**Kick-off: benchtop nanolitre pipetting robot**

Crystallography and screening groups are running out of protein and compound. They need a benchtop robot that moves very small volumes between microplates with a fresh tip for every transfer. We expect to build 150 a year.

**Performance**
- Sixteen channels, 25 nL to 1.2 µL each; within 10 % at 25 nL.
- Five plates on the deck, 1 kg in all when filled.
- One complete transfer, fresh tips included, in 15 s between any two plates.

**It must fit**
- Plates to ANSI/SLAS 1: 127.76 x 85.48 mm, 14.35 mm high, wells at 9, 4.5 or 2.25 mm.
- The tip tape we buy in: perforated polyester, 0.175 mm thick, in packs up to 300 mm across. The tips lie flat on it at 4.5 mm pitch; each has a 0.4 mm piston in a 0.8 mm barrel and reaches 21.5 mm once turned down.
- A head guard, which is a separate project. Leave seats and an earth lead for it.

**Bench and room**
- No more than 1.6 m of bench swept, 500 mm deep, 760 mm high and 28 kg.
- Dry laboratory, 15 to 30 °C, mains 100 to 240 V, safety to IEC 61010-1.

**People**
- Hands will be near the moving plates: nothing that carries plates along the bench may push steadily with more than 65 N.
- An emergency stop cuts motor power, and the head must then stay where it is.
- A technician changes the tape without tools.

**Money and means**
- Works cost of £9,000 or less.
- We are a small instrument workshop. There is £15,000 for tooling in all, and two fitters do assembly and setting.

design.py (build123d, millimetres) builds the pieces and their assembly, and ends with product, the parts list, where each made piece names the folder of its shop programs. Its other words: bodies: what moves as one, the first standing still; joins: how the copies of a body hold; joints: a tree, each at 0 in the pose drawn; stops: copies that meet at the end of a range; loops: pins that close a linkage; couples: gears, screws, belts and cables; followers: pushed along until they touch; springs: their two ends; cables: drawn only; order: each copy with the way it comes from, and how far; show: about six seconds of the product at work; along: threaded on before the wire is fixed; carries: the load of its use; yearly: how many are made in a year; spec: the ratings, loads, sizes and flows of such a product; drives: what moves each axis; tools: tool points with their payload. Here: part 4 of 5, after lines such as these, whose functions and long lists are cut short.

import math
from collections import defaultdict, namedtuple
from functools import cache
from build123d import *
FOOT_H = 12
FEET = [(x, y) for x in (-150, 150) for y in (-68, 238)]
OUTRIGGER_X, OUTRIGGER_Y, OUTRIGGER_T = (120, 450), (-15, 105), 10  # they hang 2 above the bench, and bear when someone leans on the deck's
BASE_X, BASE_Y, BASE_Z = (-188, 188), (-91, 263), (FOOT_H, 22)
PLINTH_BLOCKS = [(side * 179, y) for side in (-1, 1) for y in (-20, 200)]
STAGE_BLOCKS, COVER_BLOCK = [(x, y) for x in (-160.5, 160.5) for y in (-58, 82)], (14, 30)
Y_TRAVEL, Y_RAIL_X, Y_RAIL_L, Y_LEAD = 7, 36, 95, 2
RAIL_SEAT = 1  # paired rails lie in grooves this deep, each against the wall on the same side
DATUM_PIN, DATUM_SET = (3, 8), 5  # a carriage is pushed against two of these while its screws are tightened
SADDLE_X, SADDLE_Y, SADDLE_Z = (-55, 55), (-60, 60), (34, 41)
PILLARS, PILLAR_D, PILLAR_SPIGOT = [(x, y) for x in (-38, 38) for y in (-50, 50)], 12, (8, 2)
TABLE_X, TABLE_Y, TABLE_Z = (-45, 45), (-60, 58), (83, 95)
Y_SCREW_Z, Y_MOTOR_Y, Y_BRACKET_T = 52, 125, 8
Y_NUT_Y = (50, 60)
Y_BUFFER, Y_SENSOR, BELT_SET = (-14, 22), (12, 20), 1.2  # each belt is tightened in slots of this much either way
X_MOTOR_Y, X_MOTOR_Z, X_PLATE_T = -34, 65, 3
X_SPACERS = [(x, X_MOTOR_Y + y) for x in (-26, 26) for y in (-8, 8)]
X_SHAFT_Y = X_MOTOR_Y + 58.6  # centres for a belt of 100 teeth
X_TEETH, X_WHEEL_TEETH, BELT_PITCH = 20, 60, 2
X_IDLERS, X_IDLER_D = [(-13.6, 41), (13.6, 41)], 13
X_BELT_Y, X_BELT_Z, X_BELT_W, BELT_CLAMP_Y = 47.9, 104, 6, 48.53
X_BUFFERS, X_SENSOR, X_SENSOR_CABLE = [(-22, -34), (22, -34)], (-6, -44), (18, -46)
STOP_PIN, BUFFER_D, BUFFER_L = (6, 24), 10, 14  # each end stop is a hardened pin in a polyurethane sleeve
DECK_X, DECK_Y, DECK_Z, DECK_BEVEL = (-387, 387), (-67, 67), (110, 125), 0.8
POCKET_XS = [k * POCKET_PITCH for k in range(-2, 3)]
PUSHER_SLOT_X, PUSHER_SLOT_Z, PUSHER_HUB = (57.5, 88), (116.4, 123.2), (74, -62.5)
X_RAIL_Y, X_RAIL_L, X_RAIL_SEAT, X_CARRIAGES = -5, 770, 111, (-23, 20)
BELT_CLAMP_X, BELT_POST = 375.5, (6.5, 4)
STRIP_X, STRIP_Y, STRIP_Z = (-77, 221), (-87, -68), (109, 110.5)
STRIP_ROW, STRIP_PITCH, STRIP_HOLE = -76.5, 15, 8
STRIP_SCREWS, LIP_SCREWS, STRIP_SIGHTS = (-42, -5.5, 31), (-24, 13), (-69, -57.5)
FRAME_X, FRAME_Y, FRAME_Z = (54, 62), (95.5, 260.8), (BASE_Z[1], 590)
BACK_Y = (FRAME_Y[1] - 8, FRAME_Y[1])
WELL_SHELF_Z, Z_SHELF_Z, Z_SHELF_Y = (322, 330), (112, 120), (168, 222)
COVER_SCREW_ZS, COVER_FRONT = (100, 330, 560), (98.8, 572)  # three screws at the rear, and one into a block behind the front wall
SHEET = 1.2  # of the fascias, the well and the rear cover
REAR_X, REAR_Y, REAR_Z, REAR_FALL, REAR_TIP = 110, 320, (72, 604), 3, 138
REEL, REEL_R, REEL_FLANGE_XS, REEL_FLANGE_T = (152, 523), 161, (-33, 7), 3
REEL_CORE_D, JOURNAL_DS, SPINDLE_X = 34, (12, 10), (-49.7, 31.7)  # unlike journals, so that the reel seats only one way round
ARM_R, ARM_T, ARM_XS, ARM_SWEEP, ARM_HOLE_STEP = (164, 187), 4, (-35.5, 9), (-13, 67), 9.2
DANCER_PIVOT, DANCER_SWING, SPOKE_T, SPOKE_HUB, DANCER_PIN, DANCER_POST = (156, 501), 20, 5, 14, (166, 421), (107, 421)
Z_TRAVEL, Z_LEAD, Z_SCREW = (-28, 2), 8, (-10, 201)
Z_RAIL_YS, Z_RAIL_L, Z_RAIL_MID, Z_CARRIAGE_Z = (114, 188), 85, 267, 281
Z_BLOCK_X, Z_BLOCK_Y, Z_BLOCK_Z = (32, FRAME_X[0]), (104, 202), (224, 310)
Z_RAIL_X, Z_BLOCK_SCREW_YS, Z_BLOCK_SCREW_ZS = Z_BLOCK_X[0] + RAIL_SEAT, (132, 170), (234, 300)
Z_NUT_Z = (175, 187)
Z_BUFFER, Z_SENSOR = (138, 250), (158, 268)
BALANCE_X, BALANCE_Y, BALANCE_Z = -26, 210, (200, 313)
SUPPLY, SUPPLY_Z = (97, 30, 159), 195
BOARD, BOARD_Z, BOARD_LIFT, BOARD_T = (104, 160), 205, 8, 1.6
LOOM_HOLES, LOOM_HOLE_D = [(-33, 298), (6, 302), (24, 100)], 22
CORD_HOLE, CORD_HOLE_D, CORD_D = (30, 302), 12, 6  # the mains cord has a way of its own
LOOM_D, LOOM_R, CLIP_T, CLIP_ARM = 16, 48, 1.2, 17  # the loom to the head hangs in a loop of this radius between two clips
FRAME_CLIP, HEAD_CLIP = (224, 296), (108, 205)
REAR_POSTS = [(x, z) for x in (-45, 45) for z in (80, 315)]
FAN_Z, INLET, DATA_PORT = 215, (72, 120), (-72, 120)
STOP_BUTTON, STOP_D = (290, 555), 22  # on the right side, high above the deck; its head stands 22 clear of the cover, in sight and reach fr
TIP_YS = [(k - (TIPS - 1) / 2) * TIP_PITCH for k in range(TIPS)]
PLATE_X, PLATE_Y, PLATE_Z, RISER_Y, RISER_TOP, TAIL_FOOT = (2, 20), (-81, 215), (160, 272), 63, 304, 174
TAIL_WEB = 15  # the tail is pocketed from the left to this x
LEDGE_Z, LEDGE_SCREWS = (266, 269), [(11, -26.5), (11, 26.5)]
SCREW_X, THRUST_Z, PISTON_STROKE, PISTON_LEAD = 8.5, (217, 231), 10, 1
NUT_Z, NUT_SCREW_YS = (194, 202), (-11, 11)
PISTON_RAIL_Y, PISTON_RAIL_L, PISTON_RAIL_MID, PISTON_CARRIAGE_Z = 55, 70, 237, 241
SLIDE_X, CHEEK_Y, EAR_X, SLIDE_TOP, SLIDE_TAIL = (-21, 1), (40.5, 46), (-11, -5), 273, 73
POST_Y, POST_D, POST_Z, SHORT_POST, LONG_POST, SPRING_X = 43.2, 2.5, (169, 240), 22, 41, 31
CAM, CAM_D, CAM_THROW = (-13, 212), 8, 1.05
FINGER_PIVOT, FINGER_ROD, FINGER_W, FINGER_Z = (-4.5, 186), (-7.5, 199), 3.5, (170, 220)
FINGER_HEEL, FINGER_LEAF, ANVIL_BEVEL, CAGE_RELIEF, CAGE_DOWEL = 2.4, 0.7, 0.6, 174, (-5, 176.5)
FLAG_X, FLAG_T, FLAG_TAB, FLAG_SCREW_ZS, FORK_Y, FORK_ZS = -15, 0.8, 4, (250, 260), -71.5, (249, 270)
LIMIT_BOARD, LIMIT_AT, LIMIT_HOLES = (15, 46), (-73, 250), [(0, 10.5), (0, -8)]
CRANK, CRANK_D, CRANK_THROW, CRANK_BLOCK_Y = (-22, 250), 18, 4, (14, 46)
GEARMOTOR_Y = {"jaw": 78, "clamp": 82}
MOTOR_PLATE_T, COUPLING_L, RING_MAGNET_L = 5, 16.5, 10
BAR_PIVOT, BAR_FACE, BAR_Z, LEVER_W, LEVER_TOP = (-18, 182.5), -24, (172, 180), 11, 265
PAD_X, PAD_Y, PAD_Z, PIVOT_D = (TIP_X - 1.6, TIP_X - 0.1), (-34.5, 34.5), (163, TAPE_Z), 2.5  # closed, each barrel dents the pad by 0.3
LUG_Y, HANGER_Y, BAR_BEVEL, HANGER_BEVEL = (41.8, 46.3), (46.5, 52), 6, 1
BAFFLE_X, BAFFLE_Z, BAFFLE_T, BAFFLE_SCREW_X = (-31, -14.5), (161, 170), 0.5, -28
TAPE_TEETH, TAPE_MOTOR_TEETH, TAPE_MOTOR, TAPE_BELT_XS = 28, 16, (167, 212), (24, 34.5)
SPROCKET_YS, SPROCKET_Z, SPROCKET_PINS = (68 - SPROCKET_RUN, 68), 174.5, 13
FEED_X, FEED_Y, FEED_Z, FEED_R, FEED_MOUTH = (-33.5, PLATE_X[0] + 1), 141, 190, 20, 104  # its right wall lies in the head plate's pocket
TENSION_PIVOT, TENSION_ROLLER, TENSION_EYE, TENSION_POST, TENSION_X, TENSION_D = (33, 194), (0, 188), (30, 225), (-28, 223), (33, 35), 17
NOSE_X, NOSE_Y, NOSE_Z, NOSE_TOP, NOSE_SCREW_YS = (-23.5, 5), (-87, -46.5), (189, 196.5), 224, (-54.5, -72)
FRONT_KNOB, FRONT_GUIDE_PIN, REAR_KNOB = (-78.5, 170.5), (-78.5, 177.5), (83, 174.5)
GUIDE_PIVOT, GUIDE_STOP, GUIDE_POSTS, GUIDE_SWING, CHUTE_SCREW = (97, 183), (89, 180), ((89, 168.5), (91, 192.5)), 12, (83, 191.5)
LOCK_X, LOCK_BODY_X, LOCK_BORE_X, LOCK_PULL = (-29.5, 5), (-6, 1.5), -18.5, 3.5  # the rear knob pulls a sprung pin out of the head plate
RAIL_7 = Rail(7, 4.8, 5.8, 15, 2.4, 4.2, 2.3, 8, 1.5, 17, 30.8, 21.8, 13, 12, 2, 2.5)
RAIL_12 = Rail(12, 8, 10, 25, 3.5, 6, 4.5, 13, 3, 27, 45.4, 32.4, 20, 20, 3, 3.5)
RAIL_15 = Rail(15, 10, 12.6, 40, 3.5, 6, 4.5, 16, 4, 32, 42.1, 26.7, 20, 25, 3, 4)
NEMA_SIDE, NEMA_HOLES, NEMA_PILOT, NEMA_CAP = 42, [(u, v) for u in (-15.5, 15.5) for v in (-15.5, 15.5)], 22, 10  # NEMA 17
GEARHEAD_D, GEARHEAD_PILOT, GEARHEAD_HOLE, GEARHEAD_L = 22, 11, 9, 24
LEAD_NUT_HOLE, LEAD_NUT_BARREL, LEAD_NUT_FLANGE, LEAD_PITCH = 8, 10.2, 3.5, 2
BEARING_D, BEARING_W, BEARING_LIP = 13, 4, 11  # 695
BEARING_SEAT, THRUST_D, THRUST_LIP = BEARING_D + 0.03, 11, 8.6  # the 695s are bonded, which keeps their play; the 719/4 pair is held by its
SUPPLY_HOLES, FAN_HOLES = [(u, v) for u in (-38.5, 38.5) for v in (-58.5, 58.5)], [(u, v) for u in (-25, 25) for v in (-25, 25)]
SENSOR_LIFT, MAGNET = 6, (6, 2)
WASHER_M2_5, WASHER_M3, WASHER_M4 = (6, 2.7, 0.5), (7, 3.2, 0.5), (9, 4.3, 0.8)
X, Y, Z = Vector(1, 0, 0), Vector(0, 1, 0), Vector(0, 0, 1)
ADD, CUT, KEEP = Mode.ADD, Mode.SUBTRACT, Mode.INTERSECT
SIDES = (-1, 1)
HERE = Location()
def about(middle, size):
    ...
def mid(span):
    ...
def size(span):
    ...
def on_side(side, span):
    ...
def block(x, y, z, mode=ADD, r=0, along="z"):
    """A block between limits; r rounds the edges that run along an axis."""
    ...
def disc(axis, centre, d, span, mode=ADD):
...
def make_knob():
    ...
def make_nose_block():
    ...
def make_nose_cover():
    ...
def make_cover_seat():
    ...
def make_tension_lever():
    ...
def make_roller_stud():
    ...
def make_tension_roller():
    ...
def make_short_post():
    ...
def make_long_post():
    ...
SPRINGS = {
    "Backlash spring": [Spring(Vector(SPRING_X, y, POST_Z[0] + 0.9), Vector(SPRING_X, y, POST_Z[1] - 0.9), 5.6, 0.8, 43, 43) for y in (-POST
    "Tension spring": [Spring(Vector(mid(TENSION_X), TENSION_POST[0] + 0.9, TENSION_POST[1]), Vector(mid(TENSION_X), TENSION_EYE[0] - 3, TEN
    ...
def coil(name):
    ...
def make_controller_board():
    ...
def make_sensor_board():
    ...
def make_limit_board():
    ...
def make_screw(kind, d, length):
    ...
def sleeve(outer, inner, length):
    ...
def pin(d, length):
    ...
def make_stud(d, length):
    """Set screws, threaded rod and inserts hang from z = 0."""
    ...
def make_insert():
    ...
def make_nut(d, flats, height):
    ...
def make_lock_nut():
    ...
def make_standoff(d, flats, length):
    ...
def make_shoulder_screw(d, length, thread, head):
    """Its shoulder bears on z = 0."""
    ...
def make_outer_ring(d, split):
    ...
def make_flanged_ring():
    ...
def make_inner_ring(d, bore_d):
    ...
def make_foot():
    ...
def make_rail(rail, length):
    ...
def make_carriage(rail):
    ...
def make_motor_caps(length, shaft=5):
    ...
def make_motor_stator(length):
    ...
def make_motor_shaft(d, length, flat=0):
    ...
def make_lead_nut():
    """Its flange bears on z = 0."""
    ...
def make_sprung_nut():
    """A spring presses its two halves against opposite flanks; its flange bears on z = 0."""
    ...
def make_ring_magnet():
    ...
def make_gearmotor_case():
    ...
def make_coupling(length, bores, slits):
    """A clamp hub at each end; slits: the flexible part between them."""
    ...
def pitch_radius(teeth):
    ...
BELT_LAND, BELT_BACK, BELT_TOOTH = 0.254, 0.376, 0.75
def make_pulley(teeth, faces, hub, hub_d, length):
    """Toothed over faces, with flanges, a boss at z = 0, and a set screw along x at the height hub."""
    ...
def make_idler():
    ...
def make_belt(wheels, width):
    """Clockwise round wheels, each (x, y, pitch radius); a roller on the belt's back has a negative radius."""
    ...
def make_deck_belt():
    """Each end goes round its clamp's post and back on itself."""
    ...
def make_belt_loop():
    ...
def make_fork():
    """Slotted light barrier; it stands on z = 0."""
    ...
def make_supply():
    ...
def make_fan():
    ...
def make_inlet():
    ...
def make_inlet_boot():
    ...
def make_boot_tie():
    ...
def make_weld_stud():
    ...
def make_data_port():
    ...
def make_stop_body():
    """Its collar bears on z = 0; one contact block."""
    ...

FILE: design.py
@cache
def make_stop_head():
    with BuildPart() as head:
        turned([(0, 20), (40, 20, 1.5), (40, 39, 9.5), (0, 39)])
    return head.part


@cache
def make_lamp():
    with BuildPart() as lamp:
        turned([(0, 0), (3.8, 0), (3.8, 1), (3, 1), (3, 5.16, 1.4), (0, 5.16)])
        block(about(0, 3), about(0, 0.5), (-4, 0))
    return lamp.part


@cache
def make_ring_terminal():
    with BuildPart() as terminal:
        disc("z", (0, 0), 8, (0, LUG_T))
        block((3, 16), about(0, 4), (0, LUG_T))
        disc("x", (0, 2.2), 4.4, (7, 16))
        disc("z", (0, 0), 4.3, (0, LUG_T), CUT)
    return terminal.part


@cache
def make_cable_bush(hole, bore_d, length):
    """Its collar bears on z = 0."""
    with BuildPart() as bush:
        turned([(bore_d, 1), (1.1 * hole + 1, 1), (1.1 * hole + 1, 0), (hole + 0.04, 0), (hole + 0.04, 0.5 - length), (hole - 0.4, -length), (bore_d, -length)])
    return bush.part


@cache
def make_loom_clip():
    """A P clip; its tab lies on z = 0."""
    centre, span = (0, LOOM_D / 2 + CLIP_T), about(0, 10)
    with BuildPart() as clip:
        disc("y", centre, LOOM_D + 2 * CLIP_T, span)
        block((0, CLIP_ARM + 5), span, (0, 2 * CLIP_T))
        disc("y", centre, LOOM_D, span, CUT)
        disc("z", (CLIP_ARM, 0), 4.3, (0, 2 * CLIP_T), CUT)
    return clip.part


@cache
def make_cable_tie(bundle):
    with BuildPart() as tie:
        disc("z", (0, 0), bundle + 2, about(0, 2.5))
        block((bundle / 2, bundle / 2 + 4.5), about(0, 4), about(0, 4.5))
        disc("z", (0, 0), bundle, about(0, 5), CUT)
    return tie.part


@cache
def make_marker(bore_d, rings):
    """Clip-on marker rings, side by side."""
    edge = [(bore_d + d, (k - rings / 2) * 3.5 + z) for k in range(rings) for d, z in ((1.4, 0), (2, 0.3), (2, 3.2))]
    with BuildPart() as marker:
        turned([(bore_d, edge[0][1]), *edge, (bore_d + 1.4, -edge[0][1]), (bore_d, -edge[0][1])])
    return marker.part


@cache
def make_tie_base():
    with BuildPart() as base:
        block(about(0, 10), about(0, 13), (0, 2.4), r=1)
        block(about(0, 10), about(0, 3.4), (1, 2.4), CUT)
    return base.part


@cache
def make_bead():
    with BuildPart() as bead:
        turned([(0, -3.2), (3.6, -3.2), (6.8, 0, "arc"), (3.6, 3.2), (0, 3.2)])
    return bead.part


@cache
def make_inline_socket():
    with BuildPart() as plug:
        block(about(0, 7), about(0, 10), (0, 12), r=0.8)
        block(about(0, 6), about(0, 8.5), (12, 24), r=0.8)
        block((-3.5, 3.5), (-6.5, -4), (3, 9))
        turned([(0, 24), (5, 24), (5, 32), (7, 32), (7, 42), (0, 42)])
        disc("z", (0, 0), 3, (0, 4), CUT)
    return plug.part


@cache
def make_socket_tie():
    with BuildPart() as tie:
        block(about(0, 7.8), about(0, 10.3), about(0, 2.5), r=1.7)
        block((0, 4.5), (-9, -4.5), about(0, 4.5))
        block(about(0, 6), about(0, 8.5), about(0, 2.5), CUT, r=0.8)
    return tie.part


@cache
def make_earth_plug():
    with BuildPart() as plug:
        block(about(0, 8), about(0, 8), (0, 17), r=0.8)
        block(about(0, 8), (-4, 1), (17, 25), r=0.8)
        disc("z", (0, 0), 3, (0, 6), CUT)
        for side in SIDES:
            block(on_side(side, (3.2, 4)), about(0, 2.4), (1.5, 17), CUT)
        block(about(0, 2.4), (-4, 1), (20, 25), CUT)
    return plug.part


# ---------------------------------------------------------------- places
def along_z(points, z, way=Z):
    return [facing((x, y, z), way, X) for x, y in points]


def along_x(points, x, way=X):
    return [facing((x, y, z), way, Z) for y, z in points]


def along_y(points, y, way=Y):
    return [facing((x, y, z), way, X) for x, z in points]


MOTOR_L, PISTON_MOTOR_L, MOTOR_SHAFT_L, X_MOTOR_SHAFT_L, LEAD_SCREW_L = 40, 33, 24, 18, 100
Y_MOTOR, X_MOTOR, Z_MOTOR = facing((0, Y_MOTOR_Y, Y_SCREW_Z), -Y, X), Pos(0, X_MOTOR_Y, X_MOTOR_Z), Pos(*Z_SCREW, Z_SHELF_Z[0])
FEED_MOTOR, PISTON_MOTOR = facing((TAIL_WEB, *TAPE_MOTOR), X, Z), facing((SCREW_X, 0, LEDGE_Z[1]), -Z, X)
GEARMOTORS = along_y([CAM], GEARMOTOR_Y["jaw"], -Y) + along_y([CRANK], GEARMOTOR_Y["clamp"], -Y)
Y_RAILS = [Pos(side * Y_RAIL_X, 0, BASE_Z[1] - RAIL_SEAT) * Rot(0, 0, 90) for side in SIDES]
COVER_BLOCKS = [Pos(x, y, BASE_Z[1]) * Rot(0, 0, 180 * (x < 0)) for x, y in PLINTH_BLOCKS + STAGE_BLOCKS] + [facing((side * FRAME_X[1], *COVER_FRONT), X * side, -Y) for side in SIDES]
STOP_PINS = along_z([Y_BUFFER], BASE_Z[1] - STOP_SEATS["Base plate"]) + along_z(X_BUFFERS, TABLE_Z[1] - STOP_SEATS["Table"]) + along_x([Z_BUFFER], Z_BLOCK_X[0] + STOP_SEATS["Z rail block"], -X)
X_RAIL = Pos(0, X_RAIL_Y, X_RAIL_SEAT) * Rot(180, 0, 0)

Z_RAILS = along_x(grid(Z_RAIL_YS, [Z_RAIL_MID]), Z_RAIL_X, -X)
PISTON_RAILS = along_x(grid((-PISTON_RAIL_Y, PISTON_RAIL_Y), [PISTON_RAIL_MID]), LEFT + RAIL_SEAT, -X)
DATUM_PINS = along_z(SADDLE_DATUMS, SADDLE_Z[0] + DATUM_SET, -Z) + along_z(TABLE_DATUMS, TABLE_Z[1] - DATUM_SET) + along_x(HEAD_DATUMS, RIGHT - DATUM_SET)
BEARINGS = [(Pos(0, X_SHAFT_Y, z), "saddle", "x shaft") for z in (TABLE_Z[0], TABLE_Z[1] - BEARING_W)]  # place, housing, shaft
BEARINGS += [(facing((x, y, SPROCKET_Z), X), "head", shaft) for y, shaft in zip(SPROCKET_YS, ("front sprocket", "rear sprocket")) for x in (LEFT, RIGHT - BEARING_W)]
BEARINGS += [(facing((CRANK[0], y, CRANK[1]), Y), "head", "crank") for y in (CRANK_BLOCK_Y[0], CRANK_BLOCK_Y[1] - BEARING_W)]
THRUST_BEARINGS = [Pos(SCREW_X, 0, THRUST_Z[1] - k * BEARING_W) for k in (2, 1)]
CAM_BEARINGS = [facing((CAM[0], y, CAM[1]), Y) for y in CAM_BEARING_YS]
Pulley = namedtuple("Pulley", "teeth faces hub hub_d length")
X_PULLEY, X_WHEEL = Pulley(X_TEETH, ((5.5, 12.5),), 2.5, 16, 13.5), Pulley(X_WHEEL_TEETH, ((5.5, 12.5),), 2.5, 16, 13.5)
FEED_PULLEY, FRONT_PULLEY = Pulley(TAPE_MOTOR_TEETH, ((6.2, 10.8),), 2.7, 13, 11.8), Pulley(TAPE_TEETH, ((1.7, 6.3),), 9.3, 16, 12.5)
REAR_PULLEY = Pulley(TAPE_TEETH, ((1.7, 6.3), (12.2, 16.8)), 9.3, 16, 17.8)
PULLEYS = [(facing((0, X_MOTOR_Y, TABLE_Z[0] - 0.3), -Z, X), X_PULLEY, "x motor"), (Pos(0, X_SHAFT_Y, TABLE_Z[1]), X_PULLEY, "x shaft"), (facing((0, X_SHAFT_Y, TABLE_Z[0]), -Z, X), X_WHEEL, "x shaft"),
           (facing((TAPE_BELT_XS[1] - mid(FEED_PULLEY.faces[0]), *TAPE_MOTOR), X, Z), FEED_PULLEY, "tape motor"),
           (facing((RIGHT, SPROCKET_YS[0], SPROCKET_Z), X, Z), FRONT_PULLEY, "front sprocket"), (facing((RIGHT, SPROCKET_YS[1], SPROCKET_Z), X, Z), REAR_PULLEY, "rear sprocket")]
SET_SCREW_L = 4
X_WHEELS = ((0, X_MOTOR_Y, pitch_radius(X_TEETH)), (0, X_SHAFT_Y, pitch_radius(X_WHEEL_TEETH)))
FRONT_WHEEL, REAR_WHEEL = ((y, SPROCKET_Z, pitch_radius(TAPE_TEETH)) for y in SPROCKET_YS)
FEED_WHEELS, SPROCKET_WHEELS = (REAR_WHEEL, (*TAPE_MOTOR, pitch_radius(TAPE_MOTOR_TEETH))), (FRONT_WHEEL, (*TENSION_ROLLER, -TENSION_D / 2 - BELT_BACK), REAR_WHEEL)
SENSOR_FEET = [Pos(*Y_SENSOR, BASE_Z[1]) * Rot(0, 0, 90), Pos(*X_SENSOR, TABLE_Z[1]), facing((Z_BLOCK_X[0], *Z_SENSOR), -X, Z)]
SENSORS = [foot * Pos(0, 0, SENSOR_LIFT) for foot in SENSOR_FEET]
SENSORS += [facing((*TAPE_SENSOR, NOSE_Z[0]), -Z, -X), Pos(*CLAMP_SENSOR, CRANK_BLOCK_Z[1]) * Rot(0, 0, 120), facing((SLIDE_X[0], *JAW_SENSOR), -X, -Z)]
CONTROLLER = facing((0, BOARD_Y, BOARD_Z), Y, -X)
SPROCKETS = along_x(grid(SPROCKET_YS, [SPROCKET_Z]), SPROCKET_X[0])
SHORT_POSTS = along_x(UPPER_POSTS, SPRING_X + 2 - SHORT_POST) + along_x([TENSION_POST], mid(TENSION_X) + 2 - SHORT_POST) + along_x(GUIDE_POSTS, GUIDE_SPRING_X - 2 + SHORT_POST, -X)
FINGER_YS = [y - (FINGER_HUB - FINGER_W) / 2 for y in TIP_YS]
GUIDE_SHOULDER, TENSION_SHOULDER = size(GUIDE_X) + 0.5, TENSION_X[1] + WASHER_M4[2] - RIGHT + 0.2
STOP_PLACE, REAR_POST_L = facing((REAR_X, *STOP_BUTTON), X, Y), round(REAR_IN - BACK_Y[1])
EARTH_FACES = along_y(EARTH_STUDS, BACK_Y[1]) + [facing((HEAD_EARTH[0], Z_BLOCK_Y[0], HEAD_EARTH[1]), -Y, Z), facing((*BLOCK_EARTH, Z_BLOCK_Z[1]), Z, Y)]
EARTH_STUD, = along_y([COVER_EARTH], REAR_IN, -Y)
STUD_LUGS = [EARTH_STUD * Pos(0, 0, STUD_FLANGE + k * (LUG_T + LOCK_WASHER_T + NUT_M4[2])) * Rot(0, 0, 90 * k) for k in (0, 1)]  # each under a nut of its own, the inlet's first
EARTH_POINTS = [face * Pos(0, 0, TOOTH_WASHER_T) for face in EARTH_FACES]
EARTH_POINTS[3:3] = STUD_LUGS
INLET_PLACE = facing((INLET[0], REAR_Y, INLET[1]), Y, X)
LOOM_CLIPS = [facing((-FRAME_X[0], *FRAME_CLIP), X, Z), facing((FEED_X[0], *HEAD_CLIP), -X, Y)]
BEADS = [Pos(*NOSE_CABLE, NOSE_Z[1] + 4.3)] + [board * facing((SENSOR_PLUG + 5, 0, 3.6), X) for board in SENSORS[4:]]
EARTH_PLUG, EARTH_PLUG_WAY = Vector(43, 60, 283), Vector(0, -16, -23).normalized()
LOOM_WAY = [(-37.5, 99, 261), (-35, 80, 271), (-30, 56, 275), (-23, 28, 284), (-20, -2, 292), (-12, -28, 293), (1.5, -45, 288.5), (6, -57, 280.5), (7.5, -65, 278.2), (8, -71, 278)]
PISTON_LEAD_WAY = [(-37.5, 103, 267), (-34.5, 81, 277), (-29, 56, 280.5), (-23, 30, 289.5), (-21.5, 20, 293), (-20.7, 8.5, 296), (-20, 1, 297.5), (SCREW_X - NEMA_SIDE / 2, -4, 297.5)]
NOSE_LEAD_WAY = [(3, -80, 278), (-4, -87, 267), (-9, -85, 253), (-11, -80.5, 243), (-13, -75, 232), (-12.5, -67, 213), (*NOSE_CABLE, NOSE_Z[1] + 3)]
INLINE_SOCKET = (17, -75, 261)
SOCKET_LEAD_WAY = [(12, -72, 285), (18, -74, 280), (18.5, -75, 271), (*INLINE_SOCKET[:2], INLINE_SOCKET[2] - 2)]
CLAMP_LEAD_WAY = [(-37, 88, 263), (-31.5, 73, 265.5), tuple(BEADS[1].position)]
JAW_LEAD_WAY = [(-33, 88, 228), (-28, 78, 220), (-26, 69, 209), (-25, 58, 201), tuple(BEADS[2].position)]
EARTH_LEAD_WAY = [(43, 70, 293.5), tuple(EARTH_PLUG - EARTH_PLUG_WAY * 7), tuple(EARTH_PLUG - EARTH_PLUG_WAY * 4), tuple(EARTH_PLUG + EARTH_PLUG_WAY * 8)]


def on_cable(way, k, toward=X):
    """The place of something that sits on a cable, at a point of its way."""
    before, at, after = (Vector(p) for p in way[k - 1:k + 2])
    along = (at - before).normalized() + (after - at).normalized()
    return facing(at, along, along.cross(toward).cross(along))


def screws(*screw):
    return [place * make_screw(*screw) for place in SCREWS[screw]]


def springs(name):
    return [facing(s.a, s.b - s.a) * coil(name) for s in SPRINGS[name]]


if __name__ == "__main__":
    assembly = Compound(children=[
        HERE * make_base_plate(),  # Base plate-1
        *[Pos(x, y, FOOT_H) * make_foot() for x, y in FEET],  # Foot
        *[Pos(0, mid(OUTRIGGER_Y), FOOT_H - OUTRIGGER_T) * Rot(0, 0, 180 * (side < 0)) * make_outrigger() for side in SIDES],  # Outrigger
        HERE * make_plinth(),  # Plinth-1
        *[place * make_cover_block() for place in COVER_BLOCKS],  # Cover block
        HERE * make_stage_cover(),  # Stage cover-1
        *[place * Rot(180, 0, 0) * make_insert() for place in COVER_BLOCKS + along_x([CLIP_BOSS], FEED_X[0])],  # Insert
        *[place * make_rail(RAIL_12, Y_RAIL_L) for place in Y_RAILS],  # Y rail
        *[place * make_carriage(RAIL_12) for place in Y_RAILS],  # Y carriage
        HERE * make_y_motor_bracket(),  # Y motor bracket-1
        Y_MOTOR * make_motor_caps(MOTOR_L, 8),  # Y motor caps-1
        Y_MOTOR * make_motor_stator(MOTOR_L),  # Y motor stator-1
        Y_MOTOR * make_motor_shaft(8, LEAD_SCREW_L),  # Y motor screw-1
        facing((0, Y_NUT_Y[1], Y_SCREW_Z), Y, X) * make_sprung_nut(),  # Y nut-1
        *[place * pin(*STOP_PIN) for place in STOP_PINS],  # Stop pin
        *[place * Pos(0, 0, STOP_PIN[1] - BUFFER_L) * sleeve(BUFFER_D, STOP_PIN[0] + 0.04, BUFFER_L) for place in STOP_PINS],  # Buffer
        HERE * make_saddle_plate(),  # Saddle plate-1
        HERE * make_y_nut_block(),  # Y nut block-1
        *[place * make_pillar() for place in along_z(PILLARS, SADDLE_Z[1] - PILLAR_SPIGOT[1])],  # Pillar
        *[place * pin(*DATUM_PIN) for place in DATUM_PINS],  # Datum pin
        HERE * make_table(),  # Table-1
        *[Pos(x, 0, 0) * X_RAIL * make_carriage(RAIL_15) for x in X_CARRIAGES],  # X carriage
        X_MOTOR * make_motor_caps(MOTOR_L),  # X motor caps-1
        X_MOTOR * make_motor_stator(MOTOR_L),  # X motor stator-1
        X_MOTOR * make_motor_shaft(SHAFT_D, X_MOTOR_SHAFT_L, 15),  # X motor shaft-1
        HERE * make_x_motor_plate(),  # X motor plate-1
        *[place * sleeve(6, 3.2, TABLE_Z[0] - X_MOTOR_Z - X_PLATE_T) for place in along_z(X_SPACERS, X_MOTOR_Z + X_PLATE_T)],  # Motor spacer

        Pos(0, X_SHAFT_Y, X_SHAFT_Z[0]) * make_x_shaft(),  # X shaft-1
        *[place * make_pulley(*pulley) for place, pulley, _ in PULLEYS[:2]],  # X pulley
        PULLEYS[2][0] * make_pulley(*X_WHEEL),  # X wheel-1
        Pos(0, 0, TABLE_Z[0] - mid(X_WHEEL.faces[0])) * make_belt(X_WHEELS, X_BELT_W),  # X belt-1
        *[place * make_idler() for place in along_z(X_IDLERS, TABLE_Z[1])],  # Idler
        *[place * make_shoulder_screw(5, 13, 4, 1.5) for place in along_z(X_IDLERS, TABLE_Z[1])],  # Idler screw
        HERE * make_strip_bracket(),  # Strip bracket-1
        HERE * make_strip_lip(),  # Strip lip-1
        HERE * make_front_strip(),  # Front strip-1
        HERE * make_deck(),  # Deck-1
        X_RAIL * make_rail(RAIL_15, X_RAIL_L),  # X rail-1
        *[Pos(x + PUSHER_HUB[0], PUSHER_HUB[1], PUSHER_SLOT_Z[0]) * make_plate_pusher() for x in POCKET_XS],  # Plate pusher
        *[Pos(side * BELT_CLAMP_X, BELT_CLAMP_Y, DECK_Z[0]) * Rot(0, 0, 180 * (side < 0)) * make_belt_clamp() for side in SIDES],  # Belt clamp
        Pos(0, 0, X_BELT_Z) * make_deck_belt(),  # Deck belt-1
        Pos(0, 0, X_BELT_Z) * make_belt_loop(),  # Deck belt loop-1
        HERE * make_left_side_plate(),  # Left side plate-1
        HERE * make_right_side_plate(),  # Right side plate-1
        *[place * pin(4, 12) for place in along_z(FRAME_DOWELS, BASE_Z[1] - 6) + along_x(Z_BLOCK_DOWELS, FRAME_X[0] - 6)],  # Frame dowel
        HERE * make_back_plate(),  # Back plate-1
        HERE * make_z_motor_shelf(),  # Z motor shelf-1
        HERE * make_well_shelf(),  # Well shelf-1
        HERE * make_z_rail_block(),  # Z rail block-1
        *[place * make_rail(RAIL_12, Z_RAIL_L) for place in Z_RAILS],  # Z rail
        *[place * Pos(Z_CARRIAGE_Z - Z_RAIL_MID, 0, 0) * make_carriage(RAIL_12) for place in Z_RAILS],  # Z carriage
        Z_MOTOR * make_motor_caps(MOTOR_L, 8),  # Z motor caps-1
        Z_MOTOR * make_motor_stator(MOTOR_L),  # Z motor stator-1
        Z_MOTOR * make_motor_shaft(8, LEAD_SCREW_L),  # Z motor screw-1
        Pos(*Z_SCREW, Z_NUT_Z[1]) * make_lead_nut(),  # Z nut-1
        HERE * make_z_nut_bracket(),  # Z nut bracket-1
        facing((BALANCE_X + 2 - BALANCE_POST_L, BALANCE_Y, BALANCE_Z[1]), X) * make_balance_post(),  # Balance post-1
        facing((BALANCE_X - 2 + BALANCE_POST_L, BALANCE_Y, BALANCE_Z[0]), -X) * make_balance_post(),  # Balance post-2
        facing((FRAME_X[1], *DANCER_POST), -X) * make_balance_post(),  # Balance post-3
        *springs("Balance spring"),  # Balance spring
        HERE * make_head_fascia(),  # Head fascia-1
        HERE * make_latch_block(),  # Latch block-1
        HERE * make_reel_fascia(),  # Reel fascia-1
        HERE * make_left_cover(),  # Left cover-1
        HERE * make_right_cover(),  # Right cover-1
        *[Pos(at) * make_lamp_window() for at in LAMPS],  # Lamp window
        *[Pos(at) * facing(LAMP_SOCKET + Y, -Y, X) * make_lamp() for at in LAMPS],  # Lamp
        HERE * make_rear_cover(),  # Rear cover-1
        HERE * make_left_well_side(),  # Left well side-1
        HERE * make_right_well_side(),  # Right well side-1
        HERE * make_well_back(),  # Well back-1
        HERE * make_left_reel_support(),  # Left reel support-1
        HERE * make_right_reel_support(),  # Right reel support-1
        HERE * make_drag_spring(),  # Drag spring-1
        facing((SPINDLE_X[0], *REEL), X) * make_reel_spindle(),  # Reel spindle-1
        *[facing((x, *REEL), X, Y) * make_reel_flange() for x in REEL_FLANGE_XS],  # Reel flange
        facing((REEL_FLANGE_XS[0], *REEL), -X) * make_hub_nut(),  # Hub nut-1
        facing((REEL_FLANGE_XS[1] + REEL_FLANGE_T, *REEL), X) * make_hub_nut(),  # Hub nut-2
        *[Pos(x, *REEL) * make_guide_arm() for x in ARM_XS],  # Guide arm
        HERE * make_arm_block(),  # Arm block-1
        *[place * make_roller_axle() for place in along_x(ARM_AXLES, ARM_GAP[0])],  # Roller axle
        facing((ARM_GAP[0] + END_PLAY, *ROLLERS[0]), X) * make_guide_roller(),  # Guide roller-1
        facing((ARM_XS[0], *ROLLERS[0]), -X) * sleeve(*LARGE_WASHER),  # Large washer-1
        HERE * make_dancer_spoke(),  # Dancer spoke-1
        facing((SPOKE_X[1], *DANCER_PIVOT), X) * make_shoulder_screw(*DANCER_SCREW),  # Dancer pivot-1
        facing((SPOKE_X[1], *DANCER_PIN), X) * make_shoulder_screw(*DANCER_PIN_SCREW),  # Dancer pin-1
        *springs("Dancer spring"),  # Dancer spring
        facing((ARM_CHEEK_X - END_PLAY, *ROLLERS[1]), -X) * make_well_roller(),  # Well roller-1
        facing((ARM_CHEEK_X, *ROLLERS[1]), -X) * make_shoulder_screw(*WELL_ROLLER_SCREW),  # Well roller screw-1
        facing((0, BACK_Y[0], SUPPLY_Z), -Y, Z) * make_supply(),  # Power supply-1
        CONTROLLER * make_controller_board(),  # Controller board-1
        *[place * make_standoff(3, 5.5, BOARD_LIFT) for place in along_y(BOARD_POSTS, BACK_Y[1])],  # Board standoff
        *[place * make_standoff(4, 7, REAR_POST_L) for place in along_y(REAR_POSTS, BACK_Y[1])],  # Cover standoff
        facing((0, REAR_IN, FAN_Z), -Y, X) * make_fan(),  # Fan-1
        INLET_PLACE * make_inlet(),  # Mains inlet-1
        INLET_PLACE * make_inlet_boot(),  # Inlet boot-1
        INLET_PLACE * make_boot_tie(),  # Boot tie-1
        facing((CORD_HOLE[0], BACK_Y[1], CORD_HOLE[1]), Y) * make_cable_bush(CORD_HOLE_D, CORD_D, size(BACK_Y)),  # Cord grip-1
        EARTH_STUD * make_weld_stud(),  # Earth stud-1
        *[place * sleeve(8, 4.3, TOOTH_WASHER_T) for place in EARTH_FACES],  # Tooth washer
        facing((DATA_PORT[0], REAR_IN, DATA_PORT[1]), Y, X) * make_data_port(),  # Data port-1
        STOP_PLACE * make_stop_body(),  # Stop button-1
        STOP_PLACE * make_stop_head(),  # Stop button head-1
        STOP_PLACE * Pos(0, 0, -SHEET - 3) * make_nut(STOP_D, 26, 3),  # Panel nut-1
        *[place * make_ring_terminal() for place in EARTH_POINTS],  # Ring terminal
        *[place * Pos(0, 0, LUG_T) * sleeve(7.6, 4.1, LOCK_WASHER_T) for place in EARTH_POINTS],  # Lock washer
        *[place * make_cable_bush(LOOM_HOLE_D, LOOM_HOLE_D - 2.4, size(BACK_Y)) for place in along_y(LOOM_HOLES, BACK_Y[1])],  # Loom bush
        Pos(*NOSE_CABLE, NOSE_Z[1]) * make_cable_bush(NOSE_CABLE_HOLE, 3.5, size(NOSE_Z)),  # Lead bush-1
        *[place * make_nut(*NUT_M4) for place in along_y(FAN_SCREWS, REAR_IN - FAN_T, -Y) + [lug * Pos(0, 0, LUG_T + LOCK_WASHER_T) for lug in STUD_LUGS]],  # Nut M4
        *[place * make_loom_clip() for place in LOOM_CLIPS],  # Loom clip
        *[place * make_nut(3, 5.5, 2.4) for place in along_y(INLET_SCREWS, REAR_IN, -Y)],  # Nut M3
        facing(EARTH_PLUG, EARTH_PLUG_WAY, X) * make_earth_plug(),  # Earth plug-1
        facing(INLINE_SOCKET, -Z, X) * make_inline_socket(),  # Inline socket-1
        facing(INLINE_SOCKET, -Z, X) * Pos(0, 0, 14.5) * make_socket_tie(),  # Socket tie-1
        *[Pos(0, 0, 2.3) * on_cable(LOOM_WAY, k, Z) * make_cable_tie(11.5) for k in (3, 4)],  # Large tie
        on_cable(LOOM_WAY, 8, Z) * make_cable_tie(6.5),  # Small tie-1
        Pos(*LOOM_WAY[8][:2], PLATE_Z[1]) * make_tie_base(),  # Tie base-1
        on_cable(PISTON_LEAD_WAY, 2) * make_marker(5, 5),  # Long marker-1
        on_cable(PISTON_LEAD_WAY, 4) * make_marker(5, 3),  # Large marker-1
        *[on_cable(way, k) * make_marker(3.2, 3) for way, k in ((NOSE_LEAD_WAY, 1), (NOSE_LEAD_WAY, 5), (SOCKET_LEAD_WAY, 2))],  # Small marker
        *[on_cable(way, k) * make_marker(3.2, 1) for way, k in ((CLAMP_LEAD_WAY, 1), (JAW_LEAD_WAY, 1), (JAW_LEAD_WAY, 2), (EARTH_LEAD_WAY, 2), (NOSE_LEAD_WAY, 2))],  # Ring marker
        on_cable(LOOM_WAY, 6) * Pos(0, 0, -11) * sleeve(8, 6.6, 22),  # Loom sleeve-1
        on_cable(PISTON_LEAD_WAY, 5) * Pos(0, 0, -5) * sleeve(6.2, 5.1, 10),  # Motor lead sleeve-1
        on_cable(NOSE_LEAD_WAY, 3) * Pos(0, 0, -8) * sleeve(4.6, 3.3, 16),  # Nose lead sleeve-1
        *[place * make_bead() for place in BEADS],  # Potting bead
        *[place * make_sensor_board() for place in SENSORS],  # Sensor board
        *[place * sleeve(5, 2.7, SENSOR_LIFT) for place in SENSOR_FEET],  # Sensor spacer
        *[place * pin(*MAGNET) for place in along_z([Y_MAGNET], SADDLE_Z[0]) + along_z([X_MAGNET], DECK_Z[0]) + along_x([Z_MAGNET], RIGHT, -X)],  # Home magnet
        HERE * make_head_plate(),  # Head plate-1
        HERE * make_sole_plate(),  # Sole plate-1
        HERE * make_motor_ledge(),  # Motor ledge-1
        PISTON_MOTOR * make_motor_caps(PISTON_MOTOR_L),  # Piston motor caps-1
        PISTON_MOTOR * make_motor_stator(PISTON_MOTOR_L),  # Piston motor stator-1
        PISTON_MOTOR * make_motor_shaft(SHAFT_D, 19),  # Piston motor shaft-1
        Pos(SCREW_X, 0, PISTON_SCREW_Z[1] - 6) * make_coupling(16, (3, SHAFT_D), ((5.5, 6), (7.7, 8.3), (10, 10.5))),  # Slit coupling-1
        Pos(SCREW_X, 0, PISTON_SCREW_Z[0]) * make_piston_screw(),  # Piston screw-1
        *[place * make_outer_ring(THRUST_D, 6.6) for place in THRUST_BEARINGS],  # Thrust outer ring
        *[place * make_inner_ring(6.6, 4) for place in THRUST_BEARINGS],  # Thrust inner ring
        Pos(SCREW_X, 0, THRUST_Z[1]) * sleeve(5.5, 4.1, 2.5),  # Thrust sleeve-1
        Pos(SCREW_X, 0, THRUST_Z[1] + 2.5) * make_lock_nut(),  # Lock nut-1
        HERE * make_bearing_retainer(),  # Bearing retainer-1
        *[place * make_rail(RAIL_7, PISTON_RAIL_L) for place in PISTON_RAILS],  # Piston rail
        *[place * Pos(PISTON_CARRIAGE_Z - PISTON_RAIL_MID, 0, 0) * make_carriage(RAIL_7) for place in PISTON_RAILS],  # Piston carriage
        HERE * make_piston_slide(),  # Piston slide-1
        HERE * make_piston_nut(),  # Piston nut-1
        *[place * make_short_post() for place in SHORT_POSTS],  # Short post
        *[place * make_long_post() for place in along_x(LOWER_POSTS, SPRING_X + 2 - LONG_POST)],  # Long post
        *springs("Backlash spring"),  # Backlash spring
        HERE * make_finger_cage(),  # Finger cage-1
        *[facing((CAGE_DOWEL[0], side * 45, CAGE_DOWEL[1]), Y * -side) * pin(2, 8) for side in SIDES],  # Cage dowel
        HERE * make_anvil(),  # Anvil-1
        HERE * make_jaw_strip(),  # Jaw strip-1
        *[Pos(FINGER_PIVOT[0], y, FINGER_PIVOT[1]) * make_finger() for y in FINGER_YS],  # Finger
        facing((FINGER_PIVOT[0], -45, FINGER_PIVOT[1]), Y) * pin(2, 90),  # Pivot rod-1
        facing((FINGER_ROD[0], -40, FINGER_ROD[1]), Y) * pin(2, 80),  # Return rod-1
        facing((CAM[0], CAM_Y[0], CAM[1]), Y, X) * make_jaw_cam(),  # Jaw cam-1
        *[place * make_flanged_ring() for place in CAM_BEARINGS],  # Cam outer ring
        *[place * make_inner_ring(7.6, SHAFT_D) for place in CAM_BEARINGS],  # Cam inner ring
        *[Pos(SLIDE_X[0] + HOOK_SET, side * POST_Y, FINGER_ROD[1]) * Rot(180 * (side > 0), 0, 0) * make_spring_hook() for side in SIDES],  # Spring hook
        *springs("Jaw spring"),  # Jaw spring
        HERE * make_jaw_motor_plate(),  # Jaw motor plate-1
        *[place * make_gearmotor_case() for place in GEARMOTORS],  # Gearmotor case
        *[place * make_motor_shaft(4, 14) for place in GEARMOTORS],  # Gearmotor shaft
        *[place * Pos(0, 0, MOTOR_PLATE_T + 0.5) * make_coupling(COUPLING_L, (4, SHAFT_D), ((6.5, 10),)) for place in GEARMOTORS],  # Oldham coupling
        *[place * make_ring_magnet() for place in along_y([CAM], CHEEK_Y[1]) + along_y([CRANK], CRANK_BLOCK_Y[1])],  # Ring magnet
        HERE * make_flag(),  # Flag-1
        facing((LEFT, *LIMIT_AT), -X, -Y) * make_limit_board(),  # Limit board-1
        *[facing((LEFT - BOARD_T, FORK_Y, z), -X, Y) * make_fork() for z in FORK_ZS],  # Light barrier
        HERE * make_crank_block(),  # Crank block-1
        facing((CRANK[0], CRANK_Y, CRANK[1]), Y, X) * make_clamp_crank(),  # Clamp crank-1
        facing((CRANK[0] + CRANK_THROW, CRANK_Y + CRANK_DISC_T, CRANK[1]), -Y) * pin(3, 14),  # Crank pin-1
        HERE * make_clamp_motor_plate(),  # Clamp motor plate-1
        LEVER_POSE * make_clamp_lever(),  # Clamp lever-1
        LEVER_POSE * make_clamp_bar(),  # Clamp bar-1
        LEVER_POSE * make_clamp_pad(),  # Clamp pad-1
        *[LEVER_POSE * Pos(BAR_PIVOT[0], side * mid(LUG_Y), BAR_PIVOT[1]) * make_pivot_lug() for side in SIDES],  # Pivot lug
        *[Pos(LEFT, y, BAR_PIVOT[1]) * make_hanger() for y in HANGER_YS],  # Hanger
        *[place * pin(*HANGER_DOWEL) for place in along_x(grid(HANGER_YS, HANGER_DOWEL_ZS), LEFT - HANGER_DOWEL[1] / 2)],  # Hanger dowel
        *[facing((BAR_PIVOT[0], side * HANGER_Y[1], BAR_PIVOT[1]), Y * -side) * pin(PIVOT_D, 10) for side in SIDES],  # Pivot pin
        HERE * make_baffle(),  # Baffle-1
        *[place * sleeve(*WASHER_M2_5) for place in along_z(grid([BAFFLE_SCREW_X], HANGER_YS), BAFFLE_Z[1] + BAFFLE_T)],  # Washer M2.5
        *[place * make_sprocket() for place in SPROCKETS],  # Sprocket
        SPROCKETS[0] * facing(MAGNET_SEAT, X) * pin(*SPROCKET_MAGNET),  # Sprocket magnet-1
        facing((SPROCKET_X[0], SPROCKET_YS[0], SPROCKET_Z), -X) * make_drum_cap(),  # Front drum cap-1
        facing((SPROCKET_X[0], SPROCKET_YS[1], SPROCKET_Z), -X) * make_drum_cap(),  # Rear drum cap-1

        *[place * make_outer_ring(BEARING_D, 7.6) for place, _, _ in BEARINGS],  # Outer ring
        *[place * make_inner_ring(7.6, SHAFT_D) for place, _, _ in BEARINGS],  # Inner ring
        FEED_MOTOR * make_motor_caps(MOTOR_L),  # Tape motor caps-1
        FEED_MOTOR * make_motor_stator(MOTOR_L),  # Tape motor stator-1
        FEED_MOTOR * make_motor_shaft(SHAFT_D, MOTOR_SHAFT_L, 15),  # Tape motor shaft-1
        PULLEYS[3][0] * make_pulley(*FEED_PULLEY),  # Feed pulley-1
        PULLEYS[4][0] * make_pulley(*FRONT_PULLEY),  # Front pulley-1
        PULLEYS[5][0] * make_pulley(*REAR_PULLEY),  # Rear pulley-1
        *[place * facing(((SHAFT_D / 2 if "sprocket" in shaft else SHAFT_FLAT) + SET_SCREW_L, 0, pulley.hub), X) * make_stud(3, SET_SCREW_L) for place, pulley, shaft in PULLEYS],  # Set screw
        facing((TAPE_BELT_XS[1], 0, 0), X, Y) * make_belt(FEED_WHEELS, 4),  # Feed belt-1
        facing((TAPE_BELT_XS[0], 0, 0), X, Y) * make_belt(SPROCKET_WHEELS, 4),  # Sprocket belt-1
        HERE * make_tension_lever(),  # Tension lever-1
        facing((RIGHT, *TENSION_PIVOT), X) * make_shoulder_screw(4, TENSION_SHOULDER, 3, 2.5),  # Tension pivot-1
        facing((RIGHT, *TENSION_PIVOT), X) * sleeve(7, 4.1, TENSION_X[0] - RIGHT - 0.1),  # Tension spacer-1
        facing((TENSION_X[1], *TENSION_PIVOT), X) * sleeve(*WASHER_M4),  # Washer M4-1
        *[place * sleeve(*WASHER_M3) for place in along_x([TENSION_ROLLER], TENSION_X[1]) + along_z(grid(STRIP_SCREWS, [STRIP_ROW]), STRIP_Z[1])],  # Washer M3
        facing((TENSION_X[0], *TENSION_ROLLER), -X) * make_roller_stud(),  # Roller stud-1
        facing((TENSION_X[0] - 0.2, *TENSION_ROLLER), -X) * make_tension_roller(),  # Tension roller-1
        *springs("Tension spring"),  # Tension spring
        HERE * make_front_guide(),  # Front guide-1
        HERE * make_rear_guide(),  # Rear guide-1
        HERE * make_tape_chute(),  # Tape chute-1
        HERE * make_feed_chute(),  # Feed chute-1
        *[place * pin(3, 10) for place in along_x([FRONT_GUIDE_PIN, GUIDE_STOP], LEFT - 4)],  # Guide pin
        facing((LEFT, *GUIDE_PIVOT), -X) * make_shoulder_screw(4, GUIDE_SHOULDER, 3, 2.5),  # Guide pivot-1
        *springs("Guide spring"),  # Guide spring
        *[place * make_knob() for place in along_x([FRONT_KNOB, REAR_KNOB], NOSE_X[0], -X)],  # Knob
        facing((NOSE_X[0] - 5, *FRONT_KNOB), -X) * make_stud(3, 36),  # Long stud-1
        facing((LOCK_X[0], *REAR_KNOB), X) * make_lock_pin(),  # Lock pin-1
        *springs("Lock spring"),  # Lock spring
        HERE * make_nose_block(),  # Nose block-1
        HERE * make_nose_cover(),  # Nose cover-1
        HERE * make_cover_seat(),  # Cover seat-1
        *screws("Button", 2.5, 5),  # Button screw M2.5x5
        *screws("Button", 2.5, 6),  # Button screw M2.5x6
        *screws("Button", 2.5, 12),  # Button screw M2.5x12
        *screws("Button", 3, 6),  # Button screw M3x6
        *screws("Button", 3, 8),  # Button screw M3x8
        *screws("Button", 3, 12),  # Button screw M3x12
        *screws("Button", 4, 8),  # Button screw M4x8
        *screws("Button", 4, 12),  # Button screw M4x12
        *screws("Button", 4, 30),  # Button screw M4x30
        *screws("Cap", 2, 4),  # Cap screw M2x4
        *screws("Cap", 2, 6),  # Cap screw M2x6
        *screws("Cap", 2, 8),  # Cap screw M2x8
        *screws("Cap", 2, 10),  # Cap screw M2x10
        *screws("Cap", 2.5, 4),  # Cap screw M2.5x4
        *screws("Cap", 2.5, 6),  # Cap screw M2.5x6
        *screws("Cap", 2.5, 8),  # Cap screw M2.5x8
        *screws("Cap", 2.5, 12),  # Cap screw M2.5x12
        *screws("Cap", 2.5, 20),  # Cap screw M2.5x20
        *screws("Cap", 2.5, 30),  # Cap screw M2.5x30
        *screws("Cap", 3, 6),  # Cap screw M3x6
        *screws("Cap", 3, 8),  # Cap screw M3x8
        *screws("Cap", 3, 10),  # Cap screw M3x10
        *screws("Cap", 3, 12),  # Cap screw M3x12
        *screws("Cap", 3, 16),  # Cap screw M3x16
        *screws("Cap", 3, 20),  # Cap screw M3x20
        *screws("Cap", 3, 25),  # Cap screw M3x25
        *screws("Cap", 3, 30),  # Cap screw M3x30
        *screws("Cap", 4, 12),  # Cap screw M4x12
        *screws("Cap", 4, 16),  # Cap screw M4x16
        *screws("Cap", 5, 8),  # Cap screw M5x8
        *screws("Cap", 5, 12),  # Cap screw M5x12
        *screws("Countersunk", 2, 6),  # Countersunk screw M2x6
        *screws("Countersunk", 2.5, 8),  # Countersunk screw M2.5x8
        *screws("Countersunk", 3, 8),  # Countersunk screw M3x8
        *screws("Countersunk", 3, 10),  # Countersunk screw M3x10
        *screws("Countersunk", 3, 12),  # Countersunk screw M3x12
        *screws("Countersunk", 4, 16),  # Countersunk screw M4x16
    ])


# ---------------------------------------------------------------- product
ALU, STAINLESS, ACETAL, SHEET_STEEL = "aluminium 6061-T6", "stainless steel 303", "acetal (POM)", "steel DC01"
SATIN, BLACK, TEAL, BRIGHT = "#c4c6ca anodised", "#17171a anodised", "#1b95a5 paint", "stainless steel"
MADE = {  # material and finish: pieces
    (ALU, "aluminium"): ["Base plate", "Y motor bracket", "Saddle plate", "Y nut block", "Pillar", "Table", "X motor plate", "Strip bracket", "Belt clamp", "Back plate", "Roller axle"],
    (ALU, SATIN): ["Deck", "Rear drum cap"],
    (ALU, BLACK): ["Left side plate", "Right side plate", "Z motor shelf", "Well shelf", "Z rail block", "Z nut bracket", "Reel spindle", "Hub nut", "Guide arm", "Arm block", "Head plate", "Sole plate", "Motor ledge",
                   "Bearing retainer", "Piston slide", "Jaw motor plate", "Clamp motor plate", "Crank block", "Clamp lever", "Pivot lug", "Hanger", "Front guide", "Rear guide", "Tape chute", "Nose block", "Nose cover", "Cover seat",
                   "Latch block", "Front drum cap", "Dancer spoke", "Outrigger"],
    (ALU, "#6f7074 anodised"): ["Clamp bar"],
    (ALU, "#b3202a anodised"): ["Knob"],
    (STAINLESS, BRIGHT): ["X shaft", "Piston screw", "Finger cage", "Jaw cam", "Clamp crank", "Sprocket", "Roller stud", "Lock pin"],
    ("stainless steel 420", BRIGHT): ["Finger", "Anvil", "Short post", "Long post", "Balance post"],
    ("stainless steel 304", BRIGHT): ["Front strip", "Strip lip", "Jaw strip", "Baffle", "Tension lever", "Spring hook", "Backlash spring", "Tension spring", "Jaw spring", "Guide spring", "Lock spring", "Dancer spring"],
    ("stainless spring steel 301", BRIGHT): ["Drag spring"],
    ("spring steel", "blackened steel"): ["Balance spring"],
    ("phosphor bronze", "#6b4a45 bronze"): ["Piston nut"],
    (ACETAL, "black plastic"): ["Left reel support", "Right reel support", "Guide roller", "Tension roller", "Plate pusher", "Well roller"],
    (SHEET_STEEL, TEAL): ["Head fascia", "Reel fascia", "Rear cover", "Left well side", "Right well side"],
    (SHEET_STEEL, "#17171a paint"): ["Well back"],
    (SHEET_STEEL, "blackened steel"): ["Flag"],
    ("ABS", "#d9d9d2 paint"): ["Left cover", "Right cover"],
    ("ABS", "#47505e paint"): ["Plinth"],
    ("ABS", TEAL): ["Stage cover"],
    ("ABS", "grey plastic"): ["Cover block"],
    ("ABS", "black plastic"): ["Reel flange"],
    ("PA12", "black plastic"): ["Feed chute"],
    ("acrylic", "#7f9aa0 plastic"): ["Lamp window"],
    ("FR4", "#175c35 plastic"): ["Controller board", "Sensor board", "Limit board"],
}
PIECES = {name: {"folder": name.lower().replace(" ", "_"), "material": material, "finish": finish} for (material, finish), names in MADE.items() for name in names}
PIECES["Front drum cap"]["folder"] = PIECES["Rear drum cap"]["folder"] = "drum_cap"
PIECES["Drag spring"]["flexible"] = True


def thread(d, start, end, male=False, pitch=None):
    return {"male": male, "d": d, "pitch": pitch or PITCH[d], "from": list(start), "to": list(end)}


def tapped_down(d, points, top, depth):
    return [thread(d, (*p, top), (*p, top - depth)) for p in points]


def bought(name, what, material=None, finish=None, grams=None, threads=None, **more):
    entry = {"bought": what, "material": material, "finish": finish, "grams": grams, "threads": threads, **more}
    PIECES[name] = {key: value for key, value in entry.items() if value}


PIECES["Piston screw"]["threads"] = [thread(d, (0, 0, a), (0, 0, b), True) for d, a, b in PISTON_THREADS]
PIECES["Piston nut"]["threads"] = tapped_down(6, [(SCREW_X, 0)], NUT_Z[1], size(NUT_Z))
PIECES["Reel spindle"]["threads"] = [thread(REEL_THREAD, (0, 0, a), (0, 0, b), True, 1) for a, b in SPINDLE_THREADS]
PIECES["Hub nut"]["threads"] = [thread(REEL_THREAD, (0, 0, 0), (0, 0, HUB_NUT[1]), pitch=1)]
PIECES["Lock pin"]["threads"] = [thread(3, (0, 0, 0), (0, 0, LOCK_THREAD + 0.5), True)]
PIECES["Knob"]["threads"] = [thread(3, (0, 0, 0), (0, 0, SMALL_THREAD))]
for screw in SCREWS:
    bought(screw_name(screw), f"{STANDARD[screw[0]]} M{screw[1]}x{screw[2]}", finish="blackened steel" if screw == ("Button", 3, 12) else BRIGHT)
for name, what in {"Insert": "INSERT M3x4", "Frame dowel": "ISO2338 4x12", "Datum pin": "ISO2338 3x8", "Cage dowel": "ISO2338 2x8", "Hanger dowel": "ISO2338 2x8", "Lamp": "LED 3", "Nut M4": "ISO4032 M4", "Nut M3": "ISO4032 M3", "Lock nut": "ISO10511 M4",
                   "Washer M2.5": "ISO7089 M2.5", "Washer M3": "ISO7089 M3", "Washer M4": "ISO7089 M4", "Home magnet": "MAGNET 6x2", "Sprocket magnet": "MAGNET 3x2", "Outer ring": "BEARING 695", "Inner ring": "BEARING 695", "Pivot rod": "ISO2338 2x90",
                   "Return rod": "ISO2338 2x80", "Crank pin": "ISO2338 3x14", "Pivot pin": "ISO2338 2.5x10", "Guide pin": "ISO2338 3x10", "Set screw": f"ISO4026 M3x{SET_SCREW_L}", "Long stud": "ROD M3x36"}.items():
    bought(name, what)
for name, what in (("Thrust", "angular contact ball bearing 719/4, 4 x 11 x 4, of a pair matched back to back, light preload"), ("Cam", "flanged ball bearing F695, 5 x 13 x 4")):
    bought(f"{name} outer ring", what, "bearing steel", "ground steel", 1.6)
    bought(f"{name} inner ring", what, "bearing steel", "ground steel", 0.6)
for axis, rail, length, grams_a_metre, grams in (("Y", RAIL_12, Y_RAIL_L, 650, 54), ("X", RAIL_15, X_RAIL_L, 1060, 59), ("Z", RAIL_12, Z_RAIL_L, 650, 54), ("Piston", RAIL_7, PISTON_RAIL_L, 220, 15)):
    bought(f"{axis} rail", f"miniature profile rail {rail.width}, {length} long", "bearing steel", "ground steel", round(grams_a_metre * length / 1000))
    bought(f"{axis} carriage", f"ball carriage for miniature profile rail {rail.width}, {rail.long} long", "bearing steel", "ground steel", grams, tapped_down(rail.thread, carriage_holes(rail), rail.top, rail.deep))
for axis, what, stator, lead in (("Y", "lead screw stepper motor 17 x 40, Tr8 x 2, 100 long, 1.7 A, 0.42 N m", 220, Y_LEAD), ("Z", "lead screw stepper motor 17 x 40, Tr8 x 8 (P2), 100 long, 1.7 A, 0.42 N m", 220, Z_LEAD),
                                 ("X", "NEMA stepper motor 17, 42 x 40, D shaft 5 x 18, 1.7 A, 0.42 N m", 222, 0), ("Tape", "NEMA stepper motor 17, 42 x 40, D shaft 5, 1.7 A, 0.42 N m", 222, 0),
                                 ("Piston", "NEMA stepper motor 17, 42 x 33, round shaft 5, 1.2 A, 0.26 N m", 160, 0)):
    bought(f"{axis} motor caps", what, "die-cast aluminium", "aluminium", 54, tapped_down(3, NEMA_HOLES, 0, 4.5))
    bought(f"{axis} motor stator", what, "laminated steel", "black paint", stator)
    if lead:
        bought(f"{axis} motor screw", what, "stainless steel 304", "rolled steel", 35, [thread(8, (0, 0, 3), (0, 0, LEAD_SCREW_L), True, LEAD_PITCH)])
    else:
        bought(f"{axis} motor shaft", what, STAINLESS, "ground steel", 4)
bought("Y nut", "anti-backlash lead screw nut Tr8 x 2, flanged, spring preload 25 N", "brass", "brass", 24, [thread(8, (0, 0, -11.5), (0, 0, Y_NUT_L), pitch=LEAD_PITCH), *tapped_down(3, Y_NUT_HOLES, LEAD_NUT_FLANGE, LEAD_NUT_FLANGE)])
bought("Z nut", "flanged lead screw nut Tr8 x 8 (P2)", "brass", "brass", 14, [thread(8, (0, 0, -11.5), (0, 0, LEAD_NUT_FLANGE), pitch=LEAD_PITCH)])
GEARMOTOR = "NEMA 8 stepper motor with planetary gearbox 22 mm, 1:24, 0.6 A, 0.3 N m"
bought("Gearmotor case", GEARMOTOR, "steel", "black paint", 115, tapped_down(2, grid([0], (-GEARHEAD_HOLE, GEARHEAD_HOLE)), 0, 4))
bought("Gearmotor shaft", GEARMOTOR, STAINLESS, "ground steel", 3)

for name, pulley, finish, grams in (("X pulley", X_PULLEY, "aluminium", 5), ("X wheel", X_WHEEL, "aluminium", 30), ("Feed pulley", FEED_PULLEY, "aluminium", 3), ("Front pulley", FRONT_PULLEY, BLACK, 7), ("Rear pulley", REAR_PULLEY, "aluminium", 11)):
    bought(name, f"{'double ' * (len(pulley.faces) > 1)}timing pulley GT2, {pulley.teeth} teeth, bore 5, {pulley.length} long", "aluminium 6061", finish, grams, [thread(3, (SHAFT_D / 2, 0, pulley.hub), (pulley.hub_d / 2, 0, pulley.hub))])
bought("X belt", "timing belt round-tooth 2 mm, 6 wide, endless, 200 long, 100 teeth", "rubber", "black rubber", 1.5, flexible=True)
for name, grams in (("Deck belt", 5.9), ("Deck belt loop", 0.5)):
    bought(name, "timing belt round-tooth 2 mm, 6 wide, open, 860 long", "rubber", "black rubber", grams, flexible=True)
bought("Feed belt", "polyurethane timing belt 2 mm, 4 wide, endless, 256 long, 128 teeth", "rubber", "#a08a32 plastic", 1.2, flexible=True)
bought("Sprocket belt", "polyurethane timing belt 2 mm, 4 wide, endless, 318 long, 159 teeth", "rubber", "#a08a32 plastic", 1.6, flexible=True)
bought("Idler", "flanged belt idler 13, bore 5, with plain bush", "aluminium 6061", "aluminium", 3)
for name, d, length, size_m in (("Idler screw", 5, 13, 4), ("Tension pivot", 4, TENSION_SHOULDER, 3), ("Guide pivot", 4, GUIDE_SHOULDER, 3),
                                ("Dancer pivot", *DANCER_SCREW[:3]), ("Dancer pin", *DANCER_PIN_SCREW[:3]), ("Well roller screw", *WELL_ROLLER_SCREW[:3])):
    bought(name, f"low-head shoulder screw {d} x {length:g}, M{size_m}", "stainless steel 304", BRIGHT, round(0.008 * d**2 * length), [thread(size_m, (0, 0, 0), (0, 0, -5), True)])
for name, d, length, grams in (("Board standoff", 3, BOARD_LIFT, 1.6), ("Cover standoff", 4, REAR_POST_L, 19)):
    bought(name, f"hexagon standoff M{d} x {length}, male and female", "steel", "zinc steel", grams, [thread(d, (0, 0, 0), (0, 0, -6), True), thread(d, (0, 0, length), (0, 0, length - min(length - 2, 9)))])
for name, what, grams in (("Motor spacer", "6 x 3.2 x 15", 0.8), ("Sensor spacer", "5 x 2.7 x 6", 0.2), ("Tension spacer", "7 x 4.1 x 12.9", 0.9), ("Thrust sleeve", "5.5 x 4.1 x 2.5", 0.1)):
    bought(name, f"spacer sleeve {what}", "aluminium 6061", "aluminium", grams)
bought("Foot", "screw-on rubber foot 25 x 12 with steel washer", "rubber", "black rubber", 7)
bought("Stop pin", "hardened dowel pin 6 m6 x 24, steel, ISO 8734", "hardened steel, 60 HRC", "ground steel", 5.3)
bought("Buffer", "polyurethane tube 10 x 6, 14 long, 90 Shore A", "rubber", "black rubber", 0.9)
bought("Clamp pad", "polyurethane strip 2 x 1.5, 69 long, 70 Shore A", "rubber", "black rubber", 0.25)
bought("Slit coupling", "slit clamp coupling 13 x 16, bores 3 and 5", "aluminium 7075", "aluminium", 5)
bought("Oldham coupling", "Oldham clamp coupling 13 x 16.5, bores 4 and 5", "aluminium 7075", "aluminium", 5)
bought("Ring magnet", "ring magnet 7.5 x 5 x 10 with D bore, magnetised across, north at the flat", "neodymium", "nickel", 1.8)
bought("Light barrier", "slotted light barrier, gap 3, LED 20 mA and phototransistor", "PC", "black plastic", 0.4)
bought("Power supply", "enclosed power supply 100-240 V, 24 V 6.5 A 150 W, with terminal cover", "aluminium", "aluminium", 480, [thread(3, (u, v, 0), (u, v, 3)) for v, u in SUPPLY_HOLES])
bought("Fan", "fan 60 x 25, 24 V 2 W", "PBT-GF30", "black plastic", 60)
bought("Mains inlet", "IEC 60320 C14 inlet with filter, two-pole switch and fuse T4A, 250 V", "PA6", "black plastic", 45)
bought("Data port", "USB type B panel socket with serial converter and lead", "PVC", "black plastic", 20, tapped_down(3, grid((-13, 13), [0]), 0, 6))
STOP = "emergency stop button 22 mm, 40 mm head, twist release, 1 NC, 24 V 6 A"
bought("Stop button", STOP, "PA6", "yellow plastic", 28, [thread(STOP_D, (0, 0, 0), (0, 0, -19), True, 1)])
bought("Stop button head", STOP, "PC", "red plastic", 14)
bought("Panel nut", "panel nut M22 x 1", "brass", "nickel", 5, [thread(STOP_D, (0, 0, 0), (0, 0, 3), pitch=1)])
bought("Large washer", "large washer ISO 7093 M4, 4.3 x 12 x 1", "stainless steel 304", BRIGHT, 0.8)
bought("Ring terminal", "crimp ring terminal M4, 0.5-1.5 mm2", "copper", "tin", 0.7)
bought("Lock washer", "spring lock washer M4, DIN 127 B, 4.1 x 7.6 x 0.9", "spring steel", "zinc steel", 0.2)
bought("Tooth washer", "serrated lock washer M4, DIN 6798 A, 4.3 x 8 x 0.5", "spring steel", "zinc steel", 0.1)
